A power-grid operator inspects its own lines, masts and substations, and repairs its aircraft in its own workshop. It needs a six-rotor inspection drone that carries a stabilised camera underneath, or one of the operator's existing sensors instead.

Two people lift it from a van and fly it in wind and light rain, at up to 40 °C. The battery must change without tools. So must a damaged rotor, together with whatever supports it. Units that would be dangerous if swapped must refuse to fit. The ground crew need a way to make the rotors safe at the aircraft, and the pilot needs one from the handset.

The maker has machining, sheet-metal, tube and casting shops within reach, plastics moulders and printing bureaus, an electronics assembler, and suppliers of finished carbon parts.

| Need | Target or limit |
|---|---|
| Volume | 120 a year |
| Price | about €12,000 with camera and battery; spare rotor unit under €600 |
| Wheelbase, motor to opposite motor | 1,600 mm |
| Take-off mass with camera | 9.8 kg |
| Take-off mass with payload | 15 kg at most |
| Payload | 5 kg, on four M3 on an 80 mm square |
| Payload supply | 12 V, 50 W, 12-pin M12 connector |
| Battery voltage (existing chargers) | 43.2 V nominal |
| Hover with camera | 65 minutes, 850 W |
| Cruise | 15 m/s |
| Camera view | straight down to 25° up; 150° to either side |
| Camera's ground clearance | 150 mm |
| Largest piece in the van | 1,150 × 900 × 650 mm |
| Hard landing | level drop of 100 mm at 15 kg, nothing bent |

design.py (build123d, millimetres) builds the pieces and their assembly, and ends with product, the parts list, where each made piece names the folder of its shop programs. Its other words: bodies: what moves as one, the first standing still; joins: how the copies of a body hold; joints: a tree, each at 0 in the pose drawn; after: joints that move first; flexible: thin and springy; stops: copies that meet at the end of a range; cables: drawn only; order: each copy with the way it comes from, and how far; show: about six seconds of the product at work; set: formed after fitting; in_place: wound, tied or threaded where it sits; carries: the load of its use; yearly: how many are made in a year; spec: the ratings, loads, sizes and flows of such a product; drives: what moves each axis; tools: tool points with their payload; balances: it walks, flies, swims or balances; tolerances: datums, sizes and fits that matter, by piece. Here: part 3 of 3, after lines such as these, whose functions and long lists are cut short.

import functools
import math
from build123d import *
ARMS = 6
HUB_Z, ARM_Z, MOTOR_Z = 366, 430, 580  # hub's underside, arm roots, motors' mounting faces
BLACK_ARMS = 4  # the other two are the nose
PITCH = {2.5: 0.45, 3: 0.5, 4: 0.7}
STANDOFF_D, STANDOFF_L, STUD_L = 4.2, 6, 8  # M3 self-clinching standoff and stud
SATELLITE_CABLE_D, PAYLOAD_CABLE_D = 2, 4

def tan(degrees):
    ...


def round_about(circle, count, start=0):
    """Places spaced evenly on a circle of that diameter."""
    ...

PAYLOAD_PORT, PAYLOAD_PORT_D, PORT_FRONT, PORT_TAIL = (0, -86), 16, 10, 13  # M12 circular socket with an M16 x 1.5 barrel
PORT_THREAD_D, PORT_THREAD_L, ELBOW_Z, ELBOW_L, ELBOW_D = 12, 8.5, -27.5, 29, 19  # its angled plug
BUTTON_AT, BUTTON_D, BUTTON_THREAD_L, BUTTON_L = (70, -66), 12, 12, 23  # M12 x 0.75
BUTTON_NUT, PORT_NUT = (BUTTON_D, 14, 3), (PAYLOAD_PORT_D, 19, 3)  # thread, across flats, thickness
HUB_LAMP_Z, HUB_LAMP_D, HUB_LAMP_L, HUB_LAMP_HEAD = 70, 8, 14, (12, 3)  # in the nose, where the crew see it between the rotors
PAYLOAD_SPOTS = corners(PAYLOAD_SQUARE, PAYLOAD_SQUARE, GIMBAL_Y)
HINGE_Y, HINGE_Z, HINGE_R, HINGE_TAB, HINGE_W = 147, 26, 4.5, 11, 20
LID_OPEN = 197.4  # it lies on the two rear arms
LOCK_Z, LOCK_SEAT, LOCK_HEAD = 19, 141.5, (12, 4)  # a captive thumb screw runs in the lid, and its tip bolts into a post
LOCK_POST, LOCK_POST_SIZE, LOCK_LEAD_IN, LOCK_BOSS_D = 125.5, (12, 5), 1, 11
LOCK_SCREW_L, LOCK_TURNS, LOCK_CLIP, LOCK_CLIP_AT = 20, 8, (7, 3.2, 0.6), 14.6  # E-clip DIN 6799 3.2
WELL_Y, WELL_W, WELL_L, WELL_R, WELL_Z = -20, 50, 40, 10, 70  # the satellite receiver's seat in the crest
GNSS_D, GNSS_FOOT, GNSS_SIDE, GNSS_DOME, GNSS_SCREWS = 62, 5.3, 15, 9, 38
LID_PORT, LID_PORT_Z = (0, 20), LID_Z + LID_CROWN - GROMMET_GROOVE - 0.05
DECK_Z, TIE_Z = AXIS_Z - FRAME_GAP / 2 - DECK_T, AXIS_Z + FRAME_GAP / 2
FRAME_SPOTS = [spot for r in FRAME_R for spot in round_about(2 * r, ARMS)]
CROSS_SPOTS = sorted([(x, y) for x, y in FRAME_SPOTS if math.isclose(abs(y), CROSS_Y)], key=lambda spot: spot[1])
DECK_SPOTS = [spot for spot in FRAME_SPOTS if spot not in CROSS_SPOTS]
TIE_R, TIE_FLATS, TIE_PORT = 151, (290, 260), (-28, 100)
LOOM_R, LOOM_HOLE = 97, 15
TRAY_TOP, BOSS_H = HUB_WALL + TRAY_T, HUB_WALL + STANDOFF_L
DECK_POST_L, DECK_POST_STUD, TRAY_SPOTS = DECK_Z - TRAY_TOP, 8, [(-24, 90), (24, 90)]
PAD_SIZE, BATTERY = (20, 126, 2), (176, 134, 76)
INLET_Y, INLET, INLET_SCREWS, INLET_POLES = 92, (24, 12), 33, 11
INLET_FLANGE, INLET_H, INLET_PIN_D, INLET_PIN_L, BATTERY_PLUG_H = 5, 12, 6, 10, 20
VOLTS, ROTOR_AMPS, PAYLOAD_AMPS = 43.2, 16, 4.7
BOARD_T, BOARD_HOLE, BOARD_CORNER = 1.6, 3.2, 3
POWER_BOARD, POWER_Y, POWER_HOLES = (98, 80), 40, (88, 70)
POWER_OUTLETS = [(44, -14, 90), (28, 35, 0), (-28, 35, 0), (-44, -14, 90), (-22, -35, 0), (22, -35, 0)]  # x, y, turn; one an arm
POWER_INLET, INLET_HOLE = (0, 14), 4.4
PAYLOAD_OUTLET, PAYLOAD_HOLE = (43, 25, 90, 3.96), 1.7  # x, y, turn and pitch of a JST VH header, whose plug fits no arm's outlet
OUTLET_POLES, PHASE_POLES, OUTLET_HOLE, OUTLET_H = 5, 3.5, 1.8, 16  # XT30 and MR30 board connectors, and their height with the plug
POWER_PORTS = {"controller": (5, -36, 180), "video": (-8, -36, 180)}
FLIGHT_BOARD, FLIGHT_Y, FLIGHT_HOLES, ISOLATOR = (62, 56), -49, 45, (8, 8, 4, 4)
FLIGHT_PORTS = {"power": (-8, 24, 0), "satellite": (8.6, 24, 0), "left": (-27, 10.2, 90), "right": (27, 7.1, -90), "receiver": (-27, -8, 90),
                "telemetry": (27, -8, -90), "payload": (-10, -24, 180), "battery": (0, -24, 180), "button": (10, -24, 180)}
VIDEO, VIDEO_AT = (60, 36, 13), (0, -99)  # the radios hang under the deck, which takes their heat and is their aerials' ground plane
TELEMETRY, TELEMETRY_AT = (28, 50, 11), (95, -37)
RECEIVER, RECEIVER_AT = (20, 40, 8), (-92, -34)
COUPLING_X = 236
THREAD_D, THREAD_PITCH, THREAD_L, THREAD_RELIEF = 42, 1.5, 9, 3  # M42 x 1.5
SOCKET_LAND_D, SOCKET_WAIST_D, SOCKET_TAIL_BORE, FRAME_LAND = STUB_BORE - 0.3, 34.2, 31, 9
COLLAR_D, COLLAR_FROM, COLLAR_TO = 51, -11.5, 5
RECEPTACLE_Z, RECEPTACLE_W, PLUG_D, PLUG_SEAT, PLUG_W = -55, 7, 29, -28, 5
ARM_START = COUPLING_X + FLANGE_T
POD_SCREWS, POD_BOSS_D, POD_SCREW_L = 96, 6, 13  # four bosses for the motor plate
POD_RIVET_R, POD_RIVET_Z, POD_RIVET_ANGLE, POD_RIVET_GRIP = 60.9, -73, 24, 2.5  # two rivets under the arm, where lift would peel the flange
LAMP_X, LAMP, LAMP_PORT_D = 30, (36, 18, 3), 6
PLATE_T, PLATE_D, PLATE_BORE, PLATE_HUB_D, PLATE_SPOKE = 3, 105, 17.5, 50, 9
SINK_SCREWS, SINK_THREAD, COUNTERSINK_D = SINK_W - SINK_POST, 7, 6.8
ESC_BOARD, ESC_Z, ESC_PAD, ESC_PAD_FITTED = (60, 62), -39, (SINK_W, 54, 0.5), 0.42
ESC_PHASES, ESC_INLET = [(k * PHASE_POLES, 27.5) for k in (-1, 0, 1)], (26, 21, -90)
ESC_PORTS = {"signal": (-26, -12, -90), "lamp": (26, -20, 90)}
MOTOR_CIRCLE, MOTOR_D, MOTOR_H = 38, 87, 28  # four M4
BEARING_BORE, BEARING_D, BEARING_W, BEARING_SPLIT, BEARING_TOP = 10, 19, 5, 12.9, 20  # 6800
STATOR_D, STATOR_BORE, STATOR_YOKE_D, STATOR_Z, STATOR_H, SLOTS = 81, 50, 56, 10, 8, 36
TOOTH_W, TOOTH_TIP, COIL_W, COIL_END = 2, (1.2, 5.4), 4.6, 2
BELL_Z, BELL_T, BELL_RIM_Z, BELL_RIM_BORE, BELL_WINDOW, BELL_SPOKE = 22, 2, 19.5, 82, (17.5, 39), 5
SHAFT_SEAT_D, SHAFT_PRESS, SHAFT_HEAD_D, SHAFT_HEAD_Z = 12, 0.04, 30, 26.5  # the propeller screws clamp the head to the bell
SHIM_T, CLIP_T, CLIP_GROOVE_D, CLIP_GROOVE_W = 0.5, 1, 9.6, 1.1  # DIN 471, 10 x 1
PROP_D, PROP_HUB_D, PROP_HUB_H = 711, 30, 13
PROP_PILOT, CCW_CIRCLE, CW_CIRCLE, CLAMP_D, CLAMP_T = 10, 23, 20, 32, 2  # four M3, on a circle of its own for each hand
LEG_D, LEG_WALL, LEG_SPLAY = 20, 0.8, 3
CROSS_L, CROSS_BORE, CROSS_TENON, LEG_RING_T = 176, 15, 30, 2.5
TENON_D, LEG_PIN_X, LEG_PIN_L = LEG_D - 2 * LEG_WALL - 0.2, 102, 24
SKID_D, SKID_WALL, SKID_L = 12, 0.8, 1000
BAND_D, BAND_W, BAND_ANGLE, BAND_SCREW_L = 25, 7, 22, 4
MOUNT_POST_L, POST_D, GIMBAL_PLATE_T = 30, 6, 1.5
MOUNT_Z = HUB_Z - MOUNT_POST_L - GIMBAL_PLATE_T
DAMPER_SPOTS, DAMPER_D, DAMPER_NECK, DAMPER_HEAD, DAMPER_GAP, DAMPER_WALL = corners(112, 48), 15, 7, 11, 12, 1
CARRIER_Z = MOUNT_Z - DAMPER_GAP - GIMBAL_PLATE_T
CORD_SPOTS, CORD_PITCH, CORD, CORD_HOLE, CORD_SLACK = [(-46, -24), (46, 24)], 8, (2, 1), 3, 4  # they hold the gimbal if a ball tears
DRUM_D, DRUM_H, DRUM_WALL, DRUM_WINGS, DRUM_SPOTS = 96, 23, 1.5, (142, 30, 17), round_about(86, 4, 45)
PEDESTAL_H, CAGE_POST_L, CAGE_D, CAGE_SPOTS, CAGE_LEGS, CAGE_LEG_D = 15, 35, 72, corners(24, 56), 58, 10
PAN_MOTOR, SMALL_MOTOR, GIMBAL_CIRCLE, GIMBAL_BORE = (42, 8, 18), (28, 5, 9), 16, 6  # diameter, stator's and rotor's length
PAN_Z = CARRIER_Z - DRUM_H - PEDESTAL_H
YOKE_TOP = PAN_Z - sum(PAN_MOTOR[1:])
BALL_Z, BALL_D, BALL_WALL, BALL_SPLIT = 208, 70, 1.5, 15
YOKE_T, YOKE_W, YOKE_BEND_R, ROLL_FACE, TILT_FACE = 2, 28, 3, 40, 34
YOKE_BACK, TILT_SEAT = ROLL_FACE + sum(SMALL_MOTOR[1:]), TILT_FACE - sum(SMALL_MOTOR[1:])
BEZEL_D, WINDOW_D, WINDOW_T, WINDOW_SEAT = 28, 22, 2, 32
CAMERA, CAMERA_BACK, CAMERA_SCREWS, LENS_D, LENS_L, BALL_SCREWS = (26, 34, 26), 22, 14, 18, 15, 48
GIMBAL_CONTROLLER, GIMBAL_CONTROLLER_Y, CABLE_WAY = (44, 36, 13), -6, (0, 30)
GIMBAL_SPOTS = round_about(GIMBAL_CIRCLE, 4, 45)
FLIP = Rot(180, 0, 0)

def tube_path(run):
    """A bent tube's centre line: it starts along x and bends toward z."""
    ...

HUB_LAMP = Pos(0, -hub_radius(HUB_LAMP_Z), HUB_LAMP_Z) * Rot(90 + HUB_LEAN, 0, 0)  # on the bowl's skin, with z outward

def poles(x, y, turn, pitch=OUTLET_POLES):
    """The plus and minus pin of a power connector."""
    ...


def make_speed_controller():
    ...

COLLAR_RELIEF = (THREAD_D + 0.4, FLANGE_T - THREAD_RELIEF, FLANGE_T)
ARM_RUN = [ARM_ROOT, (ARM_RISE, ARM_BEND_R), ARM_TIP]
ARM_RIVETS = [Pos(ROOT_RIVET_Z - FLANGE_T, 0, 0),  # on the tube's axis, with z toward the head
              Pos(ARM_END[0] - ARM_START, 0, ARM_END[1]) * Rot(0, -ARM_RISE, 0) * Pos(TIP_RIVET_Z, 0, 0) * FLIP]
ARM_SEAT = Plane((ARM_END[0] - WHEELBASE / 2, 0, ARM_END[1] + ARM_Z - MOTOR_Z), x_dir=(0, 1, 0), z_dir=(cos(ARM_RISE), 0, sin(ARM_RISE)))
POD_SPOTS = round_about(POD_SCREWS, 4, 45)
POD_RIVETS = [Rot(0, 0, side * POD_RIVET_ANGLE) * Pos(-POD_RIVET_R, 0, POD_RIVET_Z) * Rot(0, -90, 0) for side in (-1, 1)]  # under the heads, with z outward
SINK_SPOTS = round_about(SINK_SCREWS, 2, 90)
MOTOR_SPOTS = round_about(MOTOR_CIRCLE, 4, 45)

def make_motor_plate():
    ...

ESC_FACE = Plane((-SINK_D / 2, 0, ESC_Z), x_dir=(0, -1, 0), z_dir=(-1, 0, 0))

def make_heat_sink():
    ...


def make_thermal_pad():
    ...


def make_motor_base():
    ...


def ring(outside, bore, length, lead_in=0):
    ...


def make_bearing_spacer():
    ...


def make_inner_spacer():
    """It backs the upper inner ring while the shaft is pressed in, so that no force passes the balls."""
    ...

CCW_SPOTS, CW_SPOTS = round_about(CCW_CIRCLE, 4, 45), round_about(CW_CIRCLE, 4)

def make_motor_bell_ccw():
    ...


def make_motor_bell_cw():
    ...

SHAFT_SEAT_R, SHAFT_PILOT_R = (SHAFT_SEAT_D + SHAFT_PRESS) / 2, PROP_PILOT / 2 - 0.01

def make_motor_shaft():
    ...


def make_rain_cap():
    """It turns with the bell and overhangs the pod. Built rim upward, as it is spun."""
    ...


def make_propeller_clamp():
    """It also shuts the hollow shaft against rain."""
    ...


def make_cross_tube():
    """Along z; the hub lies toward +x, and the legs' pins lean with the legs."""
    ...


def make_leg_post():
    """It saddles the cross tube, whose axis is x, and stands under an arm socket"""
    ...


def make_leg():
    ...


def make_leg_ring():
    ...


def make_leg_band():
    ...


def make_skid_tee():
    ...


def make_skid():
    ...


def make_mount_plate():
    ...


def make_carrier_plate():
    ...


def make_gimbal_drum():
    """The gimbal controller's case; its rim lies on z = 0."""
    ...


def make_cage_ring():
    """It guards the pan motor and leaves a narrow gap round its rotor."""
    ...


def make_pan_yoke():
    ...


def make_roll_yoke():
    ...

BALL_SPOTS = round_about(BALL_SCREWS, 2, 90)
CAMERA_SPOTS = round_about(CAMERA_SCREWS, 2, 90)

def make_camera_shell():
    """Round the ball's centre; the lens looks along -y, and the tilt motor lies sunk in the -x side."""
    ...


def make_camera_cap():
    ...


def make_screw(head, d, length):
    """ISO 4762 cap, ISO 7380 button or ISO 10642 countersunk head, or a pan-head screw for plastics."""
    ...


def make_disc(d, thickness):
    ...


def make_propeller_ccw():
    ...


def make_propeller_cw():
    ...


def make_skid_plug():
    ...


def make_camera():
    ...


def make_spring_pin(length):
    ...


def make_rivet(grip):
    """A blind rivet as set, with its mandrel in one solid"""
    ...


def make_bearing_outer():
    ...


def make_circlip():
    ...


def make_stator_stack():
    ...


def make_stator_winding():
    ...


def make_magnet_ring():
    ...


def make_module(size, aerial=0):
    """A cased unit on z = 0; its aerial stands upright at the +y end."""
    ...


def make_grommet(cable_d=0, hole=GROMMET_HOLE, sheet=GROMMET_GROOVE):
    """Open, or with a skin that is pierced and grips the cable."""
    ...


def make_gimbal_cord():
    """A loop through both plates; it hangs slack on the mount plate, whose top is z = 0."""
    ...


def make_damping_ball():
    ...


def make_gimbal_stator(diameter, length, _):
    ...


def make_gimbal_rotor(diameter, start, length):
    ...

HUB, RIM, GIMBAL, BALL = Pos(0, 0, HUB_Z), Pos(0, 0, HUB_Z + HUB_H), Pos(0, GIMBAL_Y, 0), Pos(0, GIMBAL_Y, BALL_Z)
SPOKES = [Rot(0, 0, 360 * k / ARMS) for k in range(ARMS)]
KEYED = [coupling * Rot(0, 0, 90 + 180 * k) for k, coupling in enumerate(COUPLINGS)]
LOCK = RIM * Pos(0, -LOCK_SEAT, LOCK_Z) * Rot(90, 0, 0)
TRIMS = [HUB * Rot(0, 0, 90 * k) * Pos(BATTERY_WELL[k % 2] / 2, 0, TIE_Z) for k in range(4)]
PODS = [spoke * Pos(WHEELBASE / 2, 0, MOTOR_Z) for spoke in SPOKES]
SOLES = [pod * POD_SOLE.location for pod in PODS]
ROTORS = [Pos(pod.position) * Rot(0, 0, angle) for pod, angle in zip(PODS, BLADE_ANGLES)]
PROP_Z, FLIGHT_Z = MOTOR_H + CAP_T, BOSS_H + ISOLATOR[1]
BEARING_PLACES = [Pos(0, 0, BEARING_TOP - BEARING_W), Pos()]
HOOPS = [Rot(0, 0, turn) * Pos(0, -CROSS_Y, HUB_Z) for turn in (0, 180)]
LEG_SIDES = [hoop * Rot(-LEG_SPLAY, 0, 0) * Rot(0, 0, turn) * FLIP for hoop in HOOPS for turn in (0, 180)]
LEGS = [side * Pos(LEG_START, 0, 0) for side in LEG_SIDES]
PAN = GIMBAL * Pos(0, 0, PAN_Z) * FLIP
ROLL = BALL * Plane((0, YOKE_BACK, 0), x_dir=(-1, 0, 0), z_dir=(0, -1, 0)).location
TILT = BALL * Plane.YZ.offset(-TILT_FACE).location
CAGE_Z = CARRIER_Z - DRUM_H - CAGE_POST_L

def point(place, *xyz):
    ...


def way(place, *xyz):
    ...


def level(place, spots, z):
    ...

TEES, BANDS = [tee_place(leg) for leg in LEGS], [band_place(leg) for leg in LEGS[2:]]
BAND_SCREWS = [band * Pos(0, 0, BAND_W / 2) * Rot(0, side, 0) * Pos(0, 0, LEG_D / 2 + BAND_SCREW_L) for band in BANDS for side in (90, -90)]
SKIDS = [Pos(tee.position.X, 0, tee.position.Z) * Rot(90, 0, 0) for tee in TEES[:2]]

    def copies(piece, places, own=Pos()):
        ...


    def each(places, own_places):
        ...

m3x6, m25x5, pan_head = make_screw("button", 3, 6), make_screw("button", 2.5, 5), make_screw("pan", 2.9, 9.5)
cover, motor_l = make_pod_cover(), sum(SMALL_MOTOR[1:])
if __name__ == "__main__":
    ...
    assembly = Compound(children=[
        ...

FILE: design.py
        *copies(make_rivet(POD_RIVET_GRIP), each(PODS, POD_RIVETS)),  # Pod rivet
        *copies(cover, SOLES),  # Pod cover
        *copies(m3x6, each(SOLES, level(Pos(), SINK_SPOTS, 0)), FLIP),  # Cover screw
        *copies(make_module(LAMP), SOLES, Pos(LAMP_X, 0, 0) * FLIP),  # Position lamp
        *copies(make_motor_plate(), PODS, Pos(0, 0, -PLATE_T)),  # Motor plate
        *copies(make_screw("pan", 2.9, POD_SCREW_L), each(PODS, level(Pos(), POD_SPOTS, -PLATE_T)), FLIP),  # Plate screw
        *copies(make_heat_sink(), PODS),  # Heat sink
        *copies(make_screw("countersunk", 3, 8), each(PODS, level(Pos(), SINK_SPOTS, 0))),  # Sink screw
        *copies(make_thermal_pad(), PODS, ESC_FACE.location),  # Thermal pad
        *copies(make_speed_controller(), PODS, ESC_FACE.offset(ESC_PAD_FITTED).location),  # Speed controller
        *copies(m3x6, each(PODS, level(ESC_FACE.location, round_about(SINK_SCREWS, 2), ESC_PAD_FITTED + BOARD_T))),  # Controller screw
        *copies(make_motor_base(), PODS),  # Motor base
        *copies(make_screw("cap", 4, 8), each(PODS, level(Pos(), MOTOR_SPOTS, -PLATE_T)), FLIP),  # Motor screw
        *copies(make_stator_stack(), PODS),  # Stator stack
        *copies(make_stator_winding(), PODS),  # Stator winding
        *copies(make_bearing_outer(), each(PODS, BEARING_PLACES)),  # Bearing outer ring
        *copies(ring(BEARING_SPLIT, BEARING_BORE, BEARING_W), each(ROTORS, BEARING_PLACES)),  # Bearing inner ring
        *copies(make_bearing_spacer(), PODS, Pos(0, 0, BEARING_W)),  # Bearing spacer
        *copies(make_inner_spacer(), ROTORS, Pos(0, 0, BEARING_W)),  # Inner spacer
        *copies(make_motor_shaft(), ROTORS),  # Motor shaft
        *copies(ring(13, BEARING_BORE + 0.1, SHIM_T), ROTORS, Pos(0, 0, -SHIM_T)),  # Shim ring
        *copies(make_circlip(), ROTORS, Pos(0, 0, -SHIM_T - CLIP_T)),  # Circlip
        *copies(make_motor_bell_ccw(), ROTORS[0::2]),  # Motor bell CCW
        *copies(make_motor_bell_cw(), ROTORS[1::2]),  # Motor bell CW
        *copies(make_magnet_ring(), ROTORS),  # Magnet ring
        *copies(make_rain_cap(), ROTORS, Pos(0, 0, MOTOR_H) * FLIP),  # Rain cap
        *copies(make_propeller_ccw(), ROTORS[0::2], Pos(0, 0, PROP_Z)),  # Propeller CCW
        *copies(make_propeller_cw(), ROTORS[1::2], Pos(0, 0, PROP_Z)),  # Propeller CW
        *copies(make_propeller_clamp(), ROTORS, Pos(0, 0, PROP_Z + PROP_HUB_H)),  # Propeller clamp
        *copies(make_screw("cap", 3, 20), [spot for k, rotor in enumerate(ROTORS) for spot in level(rotor, (CCW_SPOTS, CW_SPOTS)[k % 2], PROP_Z + PROP_HUB_H + CLAMP_T)]),  # Propeller screw

        *copies(make_cross_tube(), HOOPS, Rot(0, -90, 0)),  # Cross tube
        *copies(make_leg_post(), level(HUB, CROSS_SPOTS, 0)),  # Leg post
        *copies(make_screw("cap", 4, 60), level(HUB, CROSS_SPOTS, -LEG_D / 2), FLIP),  # Cross tube screw
        *copies(make_leg_ring(), LEG_SIDES, Pos(CROSS_L / 2, 0, 0) * Rot(0, 90, 0)),  # Leg ring
        *copies(make_leg(), LEGS),  # Leg
        *copies(make_spring_pin(LEG_PIN_L), LEG_SIDES, Pos(LEG_PIN_X, 0, 0)),  # Leg pin
        *copies(make_leg_band(), BANDS),  # Leg band
        *copies(make_screw("cap", 3, BAND_SCREW_L), BAND_SCREWS),  # Band screw
        *copies(make_skid_tee(), TEES),  # Skid tee
        *copies(make_skid(), SKIDS, Pos(0, 0, -SKID_L / 2)),  # Skid
        *copies(make_skid_plug(), each(SKIDS, [Pos(), FLIP]), Pos(0, 0, SKID_L / 2)),  # Skid plug

        *copies(ring(POST_D, 3, MOUNT_POST_L), level(HUB, PAYLOAD_SPOTS, -MOUNT_POST_L)),  # Mount post
        GIMBAL * Pos(0, 0, MOUNT_Z) * make_mount_plate(),  # Mount plate-1
        *copies(m3x6, level(Pos(), PAYLOAD_SPOTS, MOUNT_Z), FLIP),  # Mount screw
        *copies(make_damping_ball(), level(GIMBAL, DAMPER_SPOTS, MOUNT_Z - DAMPER_GAP)),  # Damping ball
        *copies(make_gimbal_cord(), level(GIMBAL, CORD_SPOTS, MOUNT_Z + GIMBAL_PLATE_T)),  # Gimbal cord
        GIMBAL * Pos(0, 0, CARRIER_Z) * make_carrier_plate(),  # Carrier plate-1
        GIMBAL * Pos(*CABLE_WAY, CARRIER_Z) * make_grommet(PAYLOAD_CABLE_D),  # Gimbal grommet-1
        GIMBAL * Pos(0, GIMBAL_CONTROLLER_Y, CARRIER_Z) * FLIP * make_module(GIMBAL_CONTROLLER),  # Gimbal controller-1
        GIMBAL * Pos(0, 0, CARRIER_Z) * make_gimbal_drum(),  # Gimbal drum-1
        *copies(pan_head, level(GIMBAL, DRUM_SPOTS, CARRIER_Z + GIMBAL_PLATE_T)),  # Drum screw
        *copies(ring(POST_D, 3, CAGE_POST_L), level(GIMBAL, CAGE_SPOTS, CAGE_Z)),  # Cage post
        *copies(m3x6, level(GIMBAL, CAGE_SPOTS, CARRIER_Z - DRUM_H + DRUM_WALL)),  # Cage post screw

        GIMBAL * Pos(0, 0, CAGE_Z - GIMBAL_PLATE_T) * make_cage_ring(),  # Cage ring-1
        *copies(m3x6, level(GIMBAL, CAGE_SPOTS, CAGE_Z - GIMBAL_PLATE_T), FLIP),  # Cage ring screw
        *copies(pan_head, level(GIMBAL, round_about(CAGE_LEGS, 2), CAGE_Z - GIMBAL_PLATE_T), FLIP),  # Cage leg screw
        PAN * make_gimbal_stator(*PAN_MOTOR),  # Pan stator-1
        PAN * make_gimbal_rotor(*PAN_MOTOR),  # Pan rotor-1
        GIMBAL * Pos(0, 0, YOKE_TOP) * Rot(0, 0, 90) * FLIP * make_pan_yoke(),  # Pan yoke-1
        *copies(make_gimbal_stator(*SMALL_MOTOR), [ROLL, TILT]),  # Gimbal stator
        *copies(make_gimbal_rotor(*SMALL_MOTOR), [ROLL, TILT]),  # Gimbal rotor
        ROLL * Pos(0, 0, motor_l) * make_roll_yoke(),  # Roll yoke-1
        *copies(m25x5, each([PAN, ROLL, TILT], level(Pos(), GIMBAL_SPOTS, -YOKE_T)), FLIP),  # Stator screw
        *copies(m25x5, level(PAN, GIMBAL_SPOTS, PAN_Z - YOKE_TOP + YOKE_T) + each([ROLL, TILT], level(Pos(), GIMBAL_SPOTS, motor_l + YOKE_T))),  # Rotor screw
        BALL * make_camera_shell(),  # Camera shell-1
        BALL * make_camera(),  # Camera-1
        *copies(m25x5, level(BALL * Rot(-90, 0, 0), CAMERA_SPOTS, CAMERA_BACK + YOKE_T)),  # Camera screw
        BALL * Rot(90, 0, 0) * Pos(0, 0, WINDOW_SEAT) * make_disc(WINDOW_D, WINDOW_T),  # Camera window-1
        BALL * make_camera_cap(),  # Camera cap-1
        *copies(make_screw("pan", 2.2, 6.5), level(BALL * Plane.YZ.location, BALL_SPOTS, BALL_SPLIT + BALL_WALL)),  # Cap screw
    ])


# ================================================================ cables
def cable(d, colour, *bends, body="frame"):
    """A cable along straight runs; each bend is rounded to three and a half diameters."""
    spots, through = [Vector(p) for p in bends], []
    runs = [(b - a).normalized() for a, b in zip(spots, spots[1:])]
    for spot, before, after in zip(spots[1:], runs, runs[1:]):
        reach = 3.5 * d * max(tan(before.get_angle(after) / 2), 0.4)
        through += [(spot - before * reach, before), (spot + after * reach, after)]
    return {"d": d, "finish": colour + " silicone", "through": [[body, p, run] for p, run in [(spots[0], runs[0]), *through, (spots[-1], runs[-1])]]}


def on(place, *spots):
    return [point(place, *spot) for spot in spots]


def flight_port(name, z):
    x, y, _ = FLIGHT_PORTS[name]
    return on(HUB, (x, y + FLIGHT_Y, FLIGHT_Z + BOARD_T), (x, y + FLIGHT_Y, z))


def power_port(name, z):
    x, y, _ = POWER_PORTS[name]
    return on(HUB, (x, y + POWER_Y, BOSS_H + BOARD_T), (x, y + POWER_Y, z))


def power_leads(outlet):
    return [on(HUB, (x, y + POWER_Y, BOSS_H + BOARD_T), (x, y + POWER_Y, BOSS_H + BOARD_T + OUTLET_H + 11)) for x, y in poles(*outlet)]


def arm_loom(k):
    """One arm's wires: from the boards to the receptacle, from the plug to the speed controller, and on to motor and lamp."""
    spoke, pod, board = SPOKES[k], PODS[k], PODS[k] * ESC_FACE.offset(ESC_PAD_FITTED + BOARD_T).location
    starts = power_leads(POWER_OUTLETS[k]) + [flight_port("right" if pod.position.X > 0 else "left", 35)]
    ends = [(u, v, v - 28, OUTLET_H + 11) for u, v in poles(*ESC_INLET)] + [(*ESC_PORTS["signal"][:2], 16, 20)]
    bow, rear, hand, loom = tube_path(ARM_RUN)[1], pod.position.Y > 1, (-1) ** k, []
    for start, (u, v, turn, high), (y, z), d, colour in zip(starts, ends, [(-4.5, 0), (4.5, 0), (0, 6.5)], (3, 3, 2), ("red", "black", "white")):
        riser, y, z = LOOM_R - 9 * rear - z / 2, hand * y, hand * z
        climb = on(spoke, (riser, y / 2, start[1].Z), (riser, y / 2, ARM_Z + z), (COUPLING_X + RECEPTACLE_Z - RECEPTACLE_W / 2, y, ARM_Z + z))
        inside = [(COUPLING_X + PLUG_SEAT - ARM_START, 0, 0), *[tuple(bow @ t) for t in (0.15, 0.5, 0.85)]]
        slack = on(board, (-u, turn, high), (-u, v, high), (u, v, high), (u, v, 0))  # the drive comes out of the pod on this loop, and is unplugged there
        loom += [cable(d, colour, *start, *climb[rear and d > 2:]),
                 cable(d, colour, *on(spoke * Pos(ARM_START, y, ARM_Z + z), *inside), point(pod * ARM_SEAT.location, y, z, 38), *slack)]
    for (u, v), colour in zip(ESC_PHASES, ("yellow", "blue", "orange")):
        loom.append(cable(2.4, colour, point(board, u, v, 0), *on(pod, (-33, -u, ESC_Z + v), (-33, -u, STATOR_Z - COIL_END))))
    u, v, _ = ESC_PORTS["lamp"]
    return loom + [cable(1.4, "grey", *on(board, (u, v, 0), (u, v, 11), (u + 12, v, 11), (u + 12, v, -20)), *on(SOLES[k], (LAMP_X, 0, 11), (LAMP_X, 0, 0)))]


def hub_loom():
    top = lambda at, z, high: on(HUB, (*at, high), (*at, z))
    socket = lambda x, y, high: top((x, PAYLOAD_PORT[1] + y), TRAY_TOP + PORT_TAIL, high)
    pack = lambda z: on(HUB * Pos(0, 0, TIE_Z + INLET_H + z), (50, BATTERY[1] / 2, 0), (50, INLET_Y, 0), (INLET[0] / 2, INLET_Y, 0))
    inlet = lambda x: on(HUB, (x, INLET_Y, TIE_Z - INLET_FLANGE), (x, INLET_Y, 62))
    loom = []
    for side, start, colour in zip((-1, 1), power_leads(PAYLOAD_OUTLET), ("red", "black")):
        x = side * INLET_POLES / 2
        loom += [cable(5, colour, *pack(12 + 3 * side)),
                 cable(5, colour, *inlet(x), *top((x, POWER_Y + POWER_INLET[1]), BOSS_H + BOARD_T, 24)),
                 cable(2, colour, *start, point(HUB, 53 + side, -70 - side, 24), *socket(2, -side, 24))]
    loom += [cable(1.8, "white", *pack(3)),
             cable(1.8, "white", *inlet(0), point(HUB, 0, 68, 38), *flight_port("battery", 38)[::-1]),
             cable(1.8, "red", *power_port("controller", 27), *flight_port("power", 27)[::-1]),
             cable(1.8, "red", *power_port("video", 33), point(HUB, -18, VIDEO_AT[1] + VIDEO[1] / 2, 33)),
             cable(1.8, "yellow", *socket(-2, 0, 22)[::-1], *top((-22, VIDEO_AT[1]), DECK_Z - VIDEO[2], 22)),
             cable(1.8, "white", *flight_port("payload", 26), *socket(0, 2, 26)),
             cable(1.8, "white", *flight_port("telemetry", 32), point(HUB, TELEMETRY_AT[0] - TELEMETRY[0] / 2, -50, 35)),
             cable(1.8, "white", *flight_port("receiver", 32), point(HUB, RECEIVER_AT[0] + RECEIVER[0] / 2, -45, 37)),
             cable(1.8, "white", *flight_port("button", 31), *top(BUTTON_AT, BUTTON_L, 31)),
             cable(1.8, "white", *flight_port("button", HUB_LAMP_Z), *on(HUB * HUB_LAMP, (0, 0, -30), (0, 0, -HUB_LAMP_L)))]
    in_lid = cable(SATELLITE_CABLE_D, "white", *on(RIM, (0, WELL_Y, WELL_Z), (0, WELL_Y, 60), (*LID_PORT, 60), (*LID_PORT, 35), (-26, 82, 35), (-26, 82, 20)), body="lid")
    slack = [(-26, 82, 106), (-26, 82, 93), (-80, 82, 93), (-80, TIE_PORT[1], 97), (*TIE_PORT, 97)]  # this loop pays out as the lid opens
    in_hub = cable(SATELLITE_CABLE_D, "white", *on(HUB, *slack, (*TIE_PORT, 54), (-16, 75, 54), (-16, 75, 31)), *flight_port("satellite", 31)[::-1])
    return loom + [{**in_hub, "through": in_lid["through"] + in_hub["through"]}]


def gimbal_loom():
    """From the plug to the controller, then from motor to motor; each passes it on by the slip ring in its hollow shaft."""
    under, rim = YOKE_TOP - YOKE_T - 6, SMALL_MOTOR[0] / 2
    gland, inlet = point(HUB * Pos(*PAYLOAD_PORT, TRAY_TOP), 0, ELBOW_L, ELBOW_Z), CARRIER_Z - GIMBAL_CONTROLLER[2] + PAYLOAD_CABLE_D / 2
    return [cable(PAYLOAD_CABLE_D, "black", gland, *on(GIMBAL, (*CABLE_WAY, gland.Z), (*CABLE_WAY, inlet), (0, GIMBAL_CONTROLLER_Y + GIMBAL_CONTROLLER[1] / 2, inlet))),
            cable(2.6, "black", *on(GIMBAL, (0, 0, CARRIER_Z - GIMBAL_CONTROLLER[2]), (0, 0, PAN_Z))),
            *[lead for aside in (-0.9, 0.9) for lead in (  # one lead for power, one for signals
                cable(1.6, "black", *on(GIMBAL * Pos(aside, 0, 0), (0, 0, YOKE_TOP), (0, 0, under), (0, YOKE_BACK - 2.5, under), (0, YOKE_BACK - 2.5, BALL_Z + rim)), body="pan"),
                cable(1.6, "black", *on(BALL * Pos(0, 0, aside), (-rim, ROLL_FACE + 3, 0), (-TILT_FACE - 9, ROLL_FACE + 3, 0), (-TILT_FACE - 9, 0, 0), (-TILT_FACE, 0, 0)), body="roll"),
                cable(1.6, "black", *on(BALL * Pos(0, 0, aside), (-TILT_SEAT, 0, 0), (-CAMERA[0] / 2, 0, 0)), body="camera"))]]


# ================================================================ the product
def names(piece, count, group=1):
    """That many copies of a piece: the first such lot, the second, and so on."""
    return [f"{piece}-{(group - 1) * count + i + 1}" for i in range(count)]


def put(what, towards=None, travel=30):
    return {"put": [what] if isinstance(what, str) else what, **({"from": towards, "travel": travel} if towards else {})}


def pod_name(n, piece="pod"):
    return f"{piece.capitalize()}-{n}" if n <= BLACK_ARMS else f"Nose {piece}-{n - BLACK_ARMS}"


def propeller_name(n, piece="Propeller"):
    return f"{piece} {'CCW' if n % 2 else 'CW'}-{(n + 1) // 2}"


UP, DOWN, FRONT, BACK, LEFT, RIGHT = (0, 0, 1), (0, 0, -1), (0, -1, 0), (0, 1, 0), (-1, 0, 0), (1, 0, 0)
NUMBERS = range(1, ARMS + 1)


def socket_steps(n):
    out, key = way(SPOKES[n - 1], 1, 0, 0), way(KEYED[n - 1], 1, 0, 0)
    return [{"group": f"socket {n}", "steps": [put(f"Arm socket-{n}"), put(f"Key pin-{n}", key), put(f"Arm receptacle-{n}", -out, 100), put(f"Receptacle screw-{n}", key)]},
            put(f"Stub-{n}", out), put(f"@socket {n}", out, 130), put(f"Stub screw-{n}", UP)]


def arm_steps(n):
    out, rising, below = way(SPOKES[n - 1], 1, 0, 0), way(SPOKES[n - 1], ARM_SEAT.z_dir), way(SOLES[n - 1], 0, 0, -1)
    bearing = lambda i: [f"Bearing outer ring-{i}", f"Bearing inner ring-{i}"]
    return [
        {"group": f"bell {n}", "steps": [put(propeller_name(n, "Motor bell")), put(f"Motor shaft-{n}", UP, 40), put(f"Magnet ring-{n}", DOWN)]},
        {"group": f"motor {n}", "steps": [
            put(f"Motor base-{n}"), put(bearing(2 * n - 1), DOWN), put([f"Bearing spacer-{n}", f"Inner spacer-{n}"], DOWN), put(bearing(2 * n), DOWN),
            put([f"Stator stack-{n}", f"Stator winding-{n}"], UP), put(f"@bell {n}", UP, 40), put(f"Shim ring-{n}", DOWN), put(f"Circlip-{n}", DOWN)]},
        {"group": f"drive {n}", "steps": [
            put(f"Motor plate-{n}"), put(f"Heat sink-{n}", DOWN), put(names("Sink screw", 2, n), UP), put(f"@motor {n}", UP), put(names("Motor screw", 4, n), DOWN, 90),
            put(f"Thermal pad-{n}", -out, 60), put(f"Speed controller-{n}", -out, 60), put(names("Controller screw", 2, n), -out, 60)]},
        {"group": f"arm {n}", "steps": [
            put(f"Arm spigot-{n}"), put(f"O-ring-{n}", -out, 60), put(f"Collar-{n}", out, 60), put(f"Arm-{n}", out, 50), put(f"Root rivet-{n}", UP),
            put(pod_name(n, "pod sleeve"), rising, 90), put(f"Sleeve rivet-{n}", way(SPOKES[n - 1] * ARM_RIVETS[1], 0, 0, 1)), put(pod_name(n), rising, 40),
            *[put(name, way(PODS[n - 1] * rivet, 0, 0, 1)) for name, rivet in zip(names("Pod rivet", 2, n), POD_RIVETS)],
            put(f"Arm plug-{n}", -out), put(f"@drive {n}", DOWN, 140), put(names("Plate screw", 4, n), DOWN, 100),
            put(f"Pod cover-{n}", below), put(names("Cover screw", 2, n), below), put(f"Position lamp-{n}", below)]},
        put(f"Collar O-ring-{n}", out),
        put(f"@arm {n}", out, 70)]  # the collar is slid back while the arm is pushed home, and is then screwed on


def propeller_steps(n):
    return [put(f"Rain cap-{n}", UP), put(propeller_name(n), UP), put(f"Propeller clamp-{n}", UP), put(names("Propeller screw", 4, n), UP)]


def band_steps(n):
    screws = [put(f"Band screw-{i}", way(BAND_SCREWS[i - 1], 0, 0, 1)) for i in (2 * n - 1, 2 * n)]
    return {"group": f"rear leg {n}", "steps": [put(f"Leg-{n + 2}"), {"put": [f"Leg band-{n}"], "along": f"Leg-{n + 2}"}, *screws]}


def hoop_steps(n):
    steps = [put(f"Cross tube-{n}")]
    for leg in (2 * n - 1, 2 * n):
        out, up = way(LEGS[leg - 1], 1, 0, 0), way(LEGS[leg - 1], 0, 0, -1)
        steps += [put(f"Leg ring-{leg}", out, 40), put(f"@rear leg {leg - 2}" if leg > 2 else f"Leg-{leg}", out, 40), put(f"Leg pin-{leg}", up),
                  put(f"Skid tee-{leg}", way(TEES[leg - 1], 0, 0, -1), 40)]
    return [{"group": f"hoop {n}", "steps": steps}, put(names("Leg post", 2, n), DOWN, 50), put(f"@hoop {n}", DOWN), put(names("Cross tube screw", 2, n), DOWN, 70)]


def arm_joins(n):
    glued = [("Arm plug", "Arm spigot"), ("Arm", "Arm spigot"), ("Position lamp", "Pod cover"), ("Stator stack", "Motor base")]
    return ([[f"{a}-{n}", f"{b}-{n}", "glue"] for a, b in glued]
            + [[f"Stub-{n}", "Hub bowl-1", "glue"], [pod_name(n, "pod sleeve"), f"Arm-{n}", "glue"], [pod_name(n), pod_name(n, "pod sleeve"), "glue"],
               [f"Key pin-{n}", f"Arm socket-{n}", "press"], [f"Magnet ring-{n}", propeller_name(n, "Motor bell"), "glue"], [f"Motor shaft-{n}", propeller_name(n, "Motor bell"), "press"], [f"Circlip-{n}", f"Motor shaft-{n}", "snap"]]
            + [[name, f"Motor base-{n}", "glue"] for name in names("Bearing outer ring", 2, n)]
            + [[name, f"Motor shaft-{n}", "press"] for name in names("Bearing inner ring", 2, n)])


def rotor_body(n):
    return ([f"{piece}-{n}" for piece in ("Motor shaft", "Magnet ring", "Inner spacer", "Shim ring", "Circlip", "Rain cap", "Propeller clamp")]
            + [propeller_name(n), propeller_name(n, "Motor bell")] + names("Propeller screw", 4, n) + names("Bearing inner ring", 2, n))


def made(material, finish, *pieces):
    return {name: {"folder": name.lower().replace(" ", "_"), "material": material, "finish": finish} for name in pieces}


def standard(size, *pieces, finish="stainless steel"):
    return {name: {"bought": size, "finish": finish} for name in pieces}


def unit(name, material, finish, grams, *threads):
    return {"bought": name, "material": material, "finish": finish, "grams": grams, **({"threads": threads} if threads else {})}


def thread(d, start, end, at=(0, 0), male=False, pitch=None):
    return {"male": male, "d": d, "pitch": pitch or PITCH[d], "from": (*at, start), "to": (*at, end)}


def gimbal_motor(prefix, name, size, grams):
    length = sum(size[1:])
    return {f"{prefix} stator": unit(name, "aluminium, steel, copper", BLACK, grams[0], *[thread(2.5, 0, 4, at) for at in GIMBAL_SPOTS]),
            f"{prefix} rotor": unit(name, "aluminium, magnets", BLACK, grams[1], *[thread(2.5, length, length - 4, at) for at in GIMBAL_SPOTS])}


GLOSS, RED, MATT, BLACK, BRIGHT = "#26272a paint", "#e0220f paint", "#2b2b2d plastic", "black anodised", "aluminium"
MOTOR_KIT = "frameless outrunner motor 8108, 36N42P, 100 KV, 50 V, 20 A"
PROP_TURNS = {f"rotor {n}": 1 if n % 2 else -1 for n in NUMBERS}
BATTERY_CONNECTOR = "keyed anti-spark connector pair, two 6 mm contacts of 120 A and two signal contacts, sockets on the battery side"
RADIOS = ["Video transmitter-1", "Telemetry radio-1", "Command receiver-1"]


def flight(turns, **gimbal):
    return {"move": {**{rotor: hand * 360 * turns for rotor, hand in PROP_TURNS.items()}, **gimbal}, "seconds": 1.5, "steady": True}


product = {
    "name": "Inspection hexacopter, 1600 mm",
    "yearly": 120,
    "pieces": {
        **made("PC-ABS", GLOSS, "Hub bowl", "Stub"),
        **made("PA6-GF30", GLOSS, "Pod", "Pod sleeve"),
        "Nose pod": {"folder": "pod", "material": "PA6-GF30", "finish": RED},
        "Nose pod sleeve": {"folder": "pod_sleeve", "material": "PA6-GF30", "finish": RED},
        **made("PA12", GLOSS, "Hub shoulder", "Lid", "Antenna housing"),
        **made("PA12", MATT, "Gimbal drum", "Camera shell", "Camera cap"),
        **made("aluminium 6061-T6", GLOSS, "Arm"),
        **made("aluminium 7075-T6", GLOSS, "Leg", "Skid"),
        **made("aluminium 6061-T6", BLACK, "Motor base", "Motor bell CCW", "Motor bell CW", "Propeller clamp", "Skid tee", "Leg post", "Mount plate", "Carrier plate", "Cage ring"),
        **made("aluminium 6061-T6", BRIGHT, "Bearing spacer", "Inner spacer", "Leg ring", "Leg band"),
        **made("aluminium 7075-T6", BLACK, "Deck", "Tie ring", "Arm spigot", "Cross tube"),
        **made("aluminium 7075-T6", BRIGHT, "Motor plate"),
        **made("aluminium 5052-H32", BLACK, "Avionics tray", "Pod cover", "Rain cap", "Pan yoke", "Roll yoke"),
        **made("aluminium 6063-T6", BRIGHT, "Heat sink"),
        **made("stainless steel 303", "stainless steel", "Motor shaft"),
        **made("FR4", "green", "Power board", "Flight controller", "Speed controller"),
        **made("foam", "black foam", "Lid gasket"),
        **made("rubber EPDM", "black rubber", "Battery pad"),
        **made("silicone", "grey rubber", "Thermal pad"),
        "Arm socket": {"folder": "arm_socket", "material": "aluminium 7075-T6", "finish": BLACK, "threads": [thread(THREAD_D, 0, -THREAD_L, male=True, pitch=THREAD_PITCH)]},
        "Collar": {"folder": "collar", "material": "aluminium 6061-T6", "finish": BLACK, "threads": [thread(THREAD_D, COLLAR_FROM, COLLAR_RELIEF[1], pitch=THREAD_PITCH)]},
        **standard("ISO7380 M3x6", "Receiver screw", "Power board screw", "Shoulder screw", "Inlet screw", "Receptacle screw", "Cover screw", "Controller screw",
                   "Mount screw", "Cage post screw", "Cage ring screw"),
        **standard("ISO7380 M3x5", "Isolator screw", "Stub screw"),
        **standard("ISO7380 M4x6", "Deck screw", "Tie screw"),
        **standard("ISO4762 M4x60", "Cross tube screw", finish="blackened stainless steel"),
        **standard("ISO4762 M3x4", "Band screw"),
        **standard("ISO4032 M3", "Tray nut"),
        **standard("STANDOFF M3x6", "Standoff"),
        **standard("STUD M3x8", "Deck stud"),
        **standard("ISO7380 M2.5x5", "Stator screw", "Rotor screw", "Camera screw"),
        **standard("ISO10642 M3x8", "Sink screw"),
        **standard("ISO4762 M4x8", "Motor screw"),
        **standard("ISO4762 M3x20", "Propeller screw"),
        **standard("TAPPING 2.9x13", "Housing screw", "Plate screw"),
        **standard("TAPPING 2.9x9.5", "Drum screw", "Cage leg screw"),
        **standard("TAPPING 2.2x6.5", "Cap screw"),
        **standard("ISO2338 3x6", "Key pin"),
        **standard("DIN6799 3.2", "Lid clip"),
        **standard("BEARING 6800", "Bearing outer ring", "Bearing inner ring"),
        **standard("INSERT M4x6", "Lid insert", finish="brass"),
        **standard("ORING 29x1.5", "O-ring", finish="black rubber"),
        **standard("ORING 39x2", "Collar O-ring", finish="black rubber"),
        **{name: {**unit(f"slotted spring pin ISO 13337 4 x {length}, light duty, 8 kN", "spring steel", "oiled spring steel", 0.04 * length), "flexible": True}
           for name, length in (("Leg pin", LEG_PIN_L), ("Hinge pin", HINGE_W))},
        **{name: {**unit("blind rivet 3.2 x 6, dome, aluminium, grip 1.5 to 3.5", "aluminium AlMg3.5", finish, 0.34), "set": True}
           for name, finish in (("Root rivet", BRIGHT), ("Sleeve rivet", BRIGHT), ("Pod rivet", BLACK))},
        **{f"Propeller {hand}": unit(f"carbon propeller 28 x 9.2 inch, {hand}, hub drilled 4 x 3.4 on a {circle} circle, balanced to G6.3, for 4500 rpm", "carbon laminate", "#3a3a3d plastic", 85)
           for hand, circle in (("CCW", CCW_CIRCLE), ("CW", CW_CIRCLE))},
        "Lid screw": unit("captive knurled thumb screw M4 x 20, with a plain tip and a groove for its clip", "stainless steel", "blackened stainless steel", 5.4, thread(4, 0, 1 - LOCK_CLIP_AT, male=True)),
        "Circlip": {**unit("shaft circlip DIN 471 10 x 1, groove 9.6 x 1.1", "spring steel", "blackened spring steel", 0.4), "flexible": True},
        "Shim ring": unit("shim ring 10 x 13 x 0.5", "stainless steel", "stainless steel", 0.2),
        "Mount post": unit("aluminium round spacer M3 x 30, threaded, outside 6", "aluminium", BLACK, 1.8, thread(3, 0, MOUNT_POST_L)),
        "Cage post": unit("aluminium round spacer M3 x 35, threaded, outside 6", "aluminium", BRIGHT, 2.1, thread(3, 0, CAGE_POST_L)),
        "Deck post": unit("aluminium round standoff M3 x 40 + 8, male-female", "aluminium", BRIGHT, 3,
                          thread(3, 0, -DECK_POST_STUD, male=True), thread(3, DECK_POST_L, DECK_POST_L - STUD_L)),
        "Isolator": unit("anti-vibration standoff M3, 8 x 8, male-female", "steel ends, bonded elastomer", "blue plastic", 1.2,
                         thread(3, 0, -ISOLATOR[3], male=True), thread(3, ISOLATOR[1], ISOLATOR[1] - ISOLATOR[2])),
        "Button nut": unit("panel nut M12 x 0.75", "brass", "nickel", 1.1, thread(BUTTON_D, 0, BUTTON_NUT[2], pitch=0.75)),
        "Socket nut": unit("panel nut M16 x 1.5", "brass", "nickel", 2.8, thread(PAYLOAD_PORT_D, 0, PORT_NUT[2], pitch=1.5)),
        "Skid plug": unit("ribbed rubber end plug for tube 12 x 0.8", "rubber EPDM", "black rubber", 2),
        **dict.fromkeys(("Lid grommet", "Tie grommet", "Gimbal grommet"), unit("membrane grommet for a hole of 10 in 1.5 sheet", "rubber EPDM", "black rubber", 0.7)),
        "Damping ball": unit("hollow gimbal damping ball 15 mm, Shore 40, 1.2 N/mm, for 100 g", "silicone", "black rubber", 2),
        "Gimbal cord": {**unit("braided polyester cord 2 x 1, 80 long, 300 N", "fabric", "black fabric", 0.2), "flexible": True},
        "Deck grommet": unit("open grommet for a hole of 15 in 2 sheet", "rubber EPDM", "black rubber", 0.9),
        "Edge trim": unit("rubber edge trim 4.5 x 6 for 1.5 sheet, 80 long", "rubber EPDM", "black rubber", 1.8),
        "Stator stack": unit(MOTOR_KIT, "laminated silicon steel", "steel", 90),
        "Stator winding": unit(MOTOR_KIT, "copper, varnished", "copper", 42),
        "Magnet ring": unit(MOTOR_KIT, "steel ring with neodymium magnets", "nickel", 48),
        "Position lamp": unit("sealed LED position lamp 12 V 0.6 W", "PC", "white plastic", 3),
        "Hub lamp": unit("sealed green LED signal lamp for a hole of 8, readable in daylight, 5 V 0.2 W", "PC", "#2f9e44 plastic", 2),
        # 48 high-drain cells 21700 of 69 g and 15 milliohm; with the full payload they warm by 27 K down to the reserve
        "Battery": unit("lithium-ion battery pack 12S4P, 43.2 V, 20 Ah, 100 A, with protection board, thermistor and SMBus", "lithium cells", "#34506e plastic", 3500),
        "Battery strap": {**unit("hook-and-loop battery strap 20 x 500", "fabric", "black fabric", 8), "flexible": True},
        "Battery inlet": unit(BATTERY_CONNECTOR, "PA6, gold-plated brass", "yellow plastic", 14, *[thread(3, 0, -INLET_FLANGE, at) for at in round_about(INLET_SCREWS, 2)]),
        "Battery plug": unit(BATTERY_CONNECTOR, "PA6, gold-plated brass", "yellow plastic", 12),
        "Arm receptacle": unit("hybrid connector insert, floating sockets, 2 x 30 A and 2 signal contacts", "PA6, gold-plated brass", "yellow plastic", 7,
                               {"male": False, "d": 3, "pitch": PITCH[3], "from": (SOCKET_TAIL_BORE / 2, 0, RECEPTACLE_Z), "to": (SOCKET_TAIL_BORE / 2 - 6, 0, RECEPTACLE_Z)}),
        "Arm plug": unit("hybrid connector insert, plug, 2 x 30 A and 2 signal contacts", "PA6, gold-plated brass", "yellow plastic", 7),
        "Safety button": unit("sealed stop push button 12 mm, latching, 2 A", "stainless steel", "stainless steel", 5.8, thread(BUTTON_D, 0, BUTTON_THREAD_L, male=True, pitch=0.75)),
        "Payload socket": unit("M12 panel connector, 12 pins, 1.5 A each, IP67", "brass", "nickel", 20,
                               thread(PAYLOAD_PORT_D, 0, -PORT_FRONT, male=True, pitch=1.5), thread(PORT_THREAD_D, -PORT_FRONT, PORT_THREAD_L - PORT_FRONT + 0.5, pitch=1)),
        "Payload plug": unit("M12 cable plug, angled, 12 contacts, 1.5 A each, IP67", "brass, PA66", "black plastic", 23, thread(PORT_THREAD_D, -PORT_FRONT, PORT_THREAD_L - PORT_FRONT, male=True, pitch=1)),
        "Satellite receiver": unit("sealed GNSS receiver with patch antenna and compass, 5 V 0.3 W", "ABS, FR4, ceramic", GLOSS, 36,
                                   *[thread(3, 0, 6, at) for at in round_about(GNSS_SCREWS, 2)]),
        "Video transmitter": unit("1080p video transmitter module, 12 V 5 W", "aluminium", BRIGHT, 45),
        "Telemetry radio": unit("telemetry radio module 900 MHz, 5 V 2 W", "aluminium", BRIGHT, 22),
        "Command receiver": unit("command receiver module 2.4 GHz with a switched output, 5 V 0.5 W", "ABS", "grey plastic", 10),
        "Gimbal controller": unit("three-axis brushless gimbal controller module, 12 V, 1.5 A an axis", "FR4", "green", 18),
        **gimbal_motor("Pan", "brushless gimbal motor 3510 with encoder and slip ring, 12 V, 0.2 N m", PAN_MOTOR, (45, 30)),
        **gimbal_motor("Gimbal", "brushless gimbal motor 2205 with encoder and slip ring, 12 V, 0.06 N m", SMALL_MOTOR, (16, 11)),
        "Camera": unit("1080p zoom camera module with inertial sensor, 12 V 2 W", "aluminium, glass", "black plastic", 45,
                       *[{"male": False, "d": 2.5, "pitch": PITCH[2.5], "from": (0, CAMERA_BACK, z), "to": (0, CAMERA_BACK - 4, z)} for _, z in CAMERA_SPOTS]),
        "Camera window": unit("coated glass window 22 x 2", "glass", "clear", 2),
    },
    "tolerances": {**dict.fromkeys(("Motor bell CCW", "Motor bell CW"), {"features": [{"at": (SHAFT_SEAT_D / 2, 0, BELL_Z + BELL_T), "size": "H6"}]}),
                   "Motor shaft": {"features": [{"at": (SHAFT_SEAT_R, 0, BELL_Z + BELL_T), "size": "js5"}]}},
    "bodies": {
        "frame": ["Hub bowl-1"],
        **{f"rotor {n}": rotor_body(n) for n in NUMBERS},
        "pan": ["Pan rotor-1", "Pan yoke-1", "Gimbal stator-1", *names("Rotor screw", 4), *names("Stator screw", 4, 2)],
        "roll": ["Gimbal rotor-1", "Roll yoke-1", "Gimbal stator-2", *names("Rotor screw", 4, 2), *names("Stator screw", 4, 3)],
        "camera": ["Gimbal rotor-2", "Camera shell-1", "Camera cap-1", "Camera-1", "Camera window-1", *names("Rotor screw", 4, 3), *names("Camera screw", 2), *names("Cap screw", 2)],
        "lid": ["Lid-1", "Lid insert-1", "Lid grommet-1", "Antenna housing-1", "Satellite receiver-1", *names("Receiver screw", 2), *names("Housing screw", 4)],
        "lid screw": ["Lid screw-1", "Lid clip-1"],
    },
    # All screws in metal but the lid's are set with thread locker; those through hull and antenna housing lie in sealant
    "joins": [
        # Pods and sleeves are bonded with toughened epoxy on abraded, primed faces, and riveted before it cures
        *[join for n in NUMBERS for join in arm_joins(n)],
        # Radios, lamps and gimbal controller sit on peelable tape, the video transmitter on thermal tape
        *[[name, "Deck-1", "glue"] for name in RADIOS + names("Battery pad", 2)], *[[name, "Tie ring-1", "glue"] for name in names("Edge trim", 4)],
        ["Hub shoulder-1", "Hub bowl-1", "glue"], ["Hub lamp-1", "Hub bowl-1", "glue"],  # polyurethane sealant, which a knife opens
        *[[name, "Avionics tray-1", "press"] for name in names("Standoff", 8)], *[[name, "Deck-1", "press"] for name in names("Deck stud", 6)],
        *[[name, "Deck-1", "snap"] for name in names("Deck grommet", 4)], ["Tie grommet-1", "Tie ring-1", "snap"], ["Lid clip-1", "Lid screw-1", "snap"],
        ["Lid insert-1", "Lid-1", "press"],  # it is knurled, and melted in
        ["Hinge pin-1", "Hub shoulder-1", "press"], ["Lid gasket-1", "Hub shoulder-1", "glue"], ["Lid grommet-1", "Lid-1", "snap"],
        # The straps are drawn tight through a buckle, and closed by hook and loop
        *[[strap, name, "tie"] for strap in names("Battery strap", 2) for name in ("Deck-1", "Battery-1")],
        *[join for n, skid in enumerate((1, 2, 2, 1), 1) for join in (
            [f"Leg pin-{n}", f"Cross tube-{(n + 1) // 2}", "press"], [f"Leg-{n}", f"Cross tube-{(n + 1) // 2}", "glue"], [f"Skid tee-{n}", f"Leg-{n}", "glue"],
            [f"Skid-{skid}", f"Skid tee-{n}", "glue"], [f"Skid plug-{n}", f"Skid-{(n + 1) // 2}", "press"])],
        *[[ball, plate, "snap"] for ball in names("Damping ball", 4) for plate in ("Mount plate-1", "Carrier plate-1")],
        *[[cord, "Mount plate-1", "tie"] for cord in names("Gimbal cord", 2)],  # threaded through both plates and knotted
        ["Gimbal grommet-1", "Carrier plate-1", "snap"], ["Gimbal controller-1", "Carrier plate-1", "glue"], ["Camera window-1", "Camera shell-1", "glue"],
    ],
    "joints": [
        *[{"name": f"rotor {n}", "type": "hinge", "on": "frame", "moves": f"rotor {n}", "at": point(PODS[n - 1], 0, 0, BEARING_TOP / 2), "axis": UP} for n in NUMBERS],
        {"name": "pan", "type": "hinge", "on": "frame", "moves": "pan", "at": point(PAN, 0, 0, PAN_MOTOR[1]), "axis": UP, "range": [-170, 170]},
        {"name": "roll", "type": "hinge", "on": "pan", "moves": "roll", "at": point(ROLL, 0, 0, SMALL_MOTOR[1]), "axis": FRONT, "range": [-40, 40]},
        {"name": "tilt", "type": "hinge", "on": "roll", "moves": "camera", "at": point(TILT, 0, 0, SMALL_MOTOR[1]), "axis": LEFT, "range": [-90, 30]},
        {"name": "lid screw", "type": "screw", "on": "lid", "moves": "lid screw", "at": LOCK.position, "axis": FRONT, "pitch": PITCH[4], "range": [0, 360 * LOCK_TURNS]},
        {"name": "lid", "type": "hinge", "on": "frame", "moves": "lid", "at": point(RIM, 0, HINGE_Y, HINGE_Z), "axis": LEFT, "range": [0, LID_OPEN], "after": {"lid screw": 360 * LOCK_TURNS}},
    ],
    "stops": [{"joint": "lid", "at": LID_OPEN, "between": ["Lid-1", "Arm-2"]}, {"joint": "lid screw", "at": 360 * LOCK_TURNS, "between": ["Lid clip-1", "Lid-1"]}],
    # 100 KV is 0.095 N m an ampere. A rotor hovers at 2000 rpm and 0.56 N m; 3200 rpm takes 1.44 N m and 35 V, and gives 47 N
    "drives": [
        *[{"joint": f"rotor {n}", "by": [f"Stator stack-{n}", f"Magnet ring-{n}"], "rated": 0.9, "peak": 1.5, "speed": 19200} for n in NUMBERS],
        {"joint": "pan", "by": ["Pan stator-1", "Pan rotor-1"], "rated": 0.12, "peak": 0.2, "speed": 90},
        {"joint": "roll", "by": ["Gimbal stator-1", "Gimbal rotor-1"], "rated": 0.04, "peak": 0.06, "speed": 90},
        {"joint": "tilt", "by": ["Gimbal stator-2", "Gimbal rotor-2"], "rated": 0.04, "peak": 0.06, "speed": 90},
    ],
    "tools": [{"on": "Mount plate-1", "at": point(GIMBAL, 0, 0, MOUNT_Z), "payload_kg": 5}],
    "carries": [{"on": ["Mount plate-1"], "newtons": 49}],
    "balances": True,
    # 43.2 V, 20 A in a hover and 90 A at peak from a low pack: battery, 120 A anti-spark connector (the hard isolator), 10 AWG pair, power board.
    #   Each rotor: 25 A fuse, XT30, 16 AWG pair (16 A), 30 A arm connector, XT30, speed controller, MR30, three phase leads. No encoder; it brakes electrically.
    #   The speed controller holds the phases to 16 A by its shunt, ends each pulse at 23 A, and backs off when hot.
    # 12 V, 5 A, fused, from the power board: JST VH, four pairs of the payload connector's pins, gimbal controller, and by the slip rings its three motors, their encoders and the camera.
    # 12 V, 1 A, fused, from the power board: video transmitter.
    # 12 V, 0.1 A, from each speed controller: its gate drivers and the position lamp.
    # 5 V, 1 A, fused, twice, from the power board: one for the flight controller, with the hub lamp behind a resistor; one for satellite receiver, command receiver and telemetry radio, each behind a resettable fuse.
    # Battery: cell voltages and temperature reach the flight controller by the connector's signal pair.
    # Throttle: a twisted pair from the flight controller through each arm, all six from one buffer. The safety button keeps it off on the ground and is bridged in flight;
    #   the stop switch on the pilot's handset cuts it at any time, by the command receiver's switched output and past the processor.
    #   Button and handset each have an enable input of their own on the buffer. The hub lamp is switched by the handset's, also past the processor,
    #   and lights only while that input holds the buffer off, so that it can be trusted when the button is released too.
    "cables": [*[wire for k in range(ARMS) for wire in arm_loom(k)], *hub_loom(), *gimbal_loom()],
    "order": [
        put("Hub bowl-1"), {"group": "tray", "steps": [put("Avionics tray-1"), put(names("Standoff", 8), DOWN)]}, put("@tray", UP, 100),
        put("Hub lamp-1", way(HUB_LAMP, 0, 0, 1)), put("Safety button-1", DOWN), put("Button nut-1", UP, 100), put("Payload socket-1", UP, 110), put("Socket nut-1", DOWN),
        {"group": "deck", "steps": [put("Deck-1"), put(names("Deck stud", 6), UP), put(names("Deck post", 6), DOWN),
                                    put(names("Deck grommet", 4) + names("Battery pad", 2), UP), put(RADIOS, DOWN)]},
        put("@deck", UP, 110), put(names("Mount post", 4) + names("Tray nut", 2), DOWN),
        *[step for n in NUMBERS for step in socket_steps(n)], put(names("Deck screw", len(DECK_SPOTS)), DOWN, 60),
        band_steps(1), band_steps(2), *hoop_steps(1), *hoop_steps(2),
        put(names("Skid", 2), FRONT, 700), put(["Skid plug-1", "Skid plug-3"], FRONT), put(["Skid plug-2", "Skid plug-4"], BACK),
        put("Power board-1", UP, 100), put(names("Power board screw", 4), UP, 100),
        put(names("Isolator", 4), UP, 100), put("Flight controller-1", UP, 100), put(names("Isolator screw", 4), UP, 100),
        {"group": "tie", "steps": [put("Tie ring-1"), put("Tie grommet-1", UP), *[put(name, way(trim, -1, 0, 0)) for name, trim in zip(names("Edge trim", 4), TRIMS)]]},
        put("@tie", UP), put(names("Tie screw", len(FRAME_SPOTS)), UP),
        {"put": ["Battery inlet-1"], "path": [(0, 0, -20), (0, -50, 0), (0, 0, 60)]}, put(names("Inlet screw", 2), UP),  # it hangs on the power board's leads
        put("Hub shoulder-1", UP), put("Shoulder screw-1", UP, 50), put("Lid gasket-1", UP),
        *[step for n in NUMBERS for step in arm_steps(n)],

        {"group": "ball", "steps": [
            put("Camera shell-1"), put(["Gimbal stator-2", "Gimbal rotor-2"], LEFT), put(names("Rotor screw", 4, 3), RIGHT, 50), put("Camera-1", RIGHT, 40),
            put(names("Camera screw", 2), BACK), put("Camera window-1", FRONT), put("Camera cap-1", RIGHT), put(names("Cap screw", 2), RIGHT)]},
        {"group": "roll frame", "steps": [
            put("Roll yoke-1"), put(["Gimbal stator-1", "Gimbal rotor-1"], BACK), put(names("Rotor screw", 4, 2), FRONT, 60),
            put("@ball", RIGHT, 60), put(names("Stator screw", 4, 3), LEFT)]},
        {"group": "carrier", "steps": [put("Carrier plate-1"), put("Gimbal grommet-1", UP), put("Gimbal controller-1", DOWN)]},
        {"group": "gimbal", "steps": [
            put("Gimbal drum-1"), put(["Pan stator-1", "Pan rotor-1"], DOWN), put(names("Stator screw", 4), UP, 50),
            put(names("Cage post", 4), DOWN, 50), put(names("Cage post screw", 4), UP), put("Cage ring-1", DOWN),
            put(names("Cage ring screw", 4) + names("Cage leg screw", 2), DOWN), put("Pan yoke-1", DOWN), put(names("Rotor screw", 4), DOWN, 80),
            put("@roll frame", FRONT, 110), put(names("Stator screw", 4, 2), BACK), put("@carrier", UP), put(names("Drum screw", 4), UP),
            put(names("Damping ball", 4), UP), put("Mount plate-1", UP), {"put": names("Gimbal cord", 2), "in_place": "threaded"}]},
        put("Payload plug-1", DOWN), put("@gimbal", DOWN), put(names("Mount screw", 4), DOWN, 50),
        put("Battery-1", UP, 100), {"put": names("Battery strap", 2), "in_place": "threaded"}, put("Battery plug-1", UP, 100),
        {"group": "housing", "steps": [put("Antenna housing-1"), put("Satellite receiver-1", UP), put(names("Receiver screw", 2), DOWN, 40)]},
        {"group": "lid", "steps": [put("Lid-1"), put("Lid grommet-1", UP), put("@housing", UP), put(names("Housing screw", 4), DOWN, 50),
                                   put("Lid insert-1", FRONT), put("Lid screw-1", FRONT), put("Lid clip-1", DOWN)]},
        {"put": ["@lid"], "path": [(0, LOCK_SEAT - LOCK_SCREW_L - LOCK_POST - 0.2, 0), (0, 0, 40)]}, put("Hinge pin-1", RIGHT, 40),
        *[step for n in NUMBERS for step in propeller_steps(n)],
    ],
    "show": [flight(2, pan=-90, tilt=-30), flight(5, pan=0, tilt=-85, roll=25), flight(8, pan=90, tilt=-30, roll=-25), flight(11, pan=0, tilt=0, roll=0)],
    "spec": {"grams": 9800, "size": [None, None, 627], "volts": VOLTS, "watts": 850, "run_hours": 1.08,
             "loads": [{"on": "Motor plate-1", "newtons": 47, "way": UP, "at": PODS[0].position}]},
}
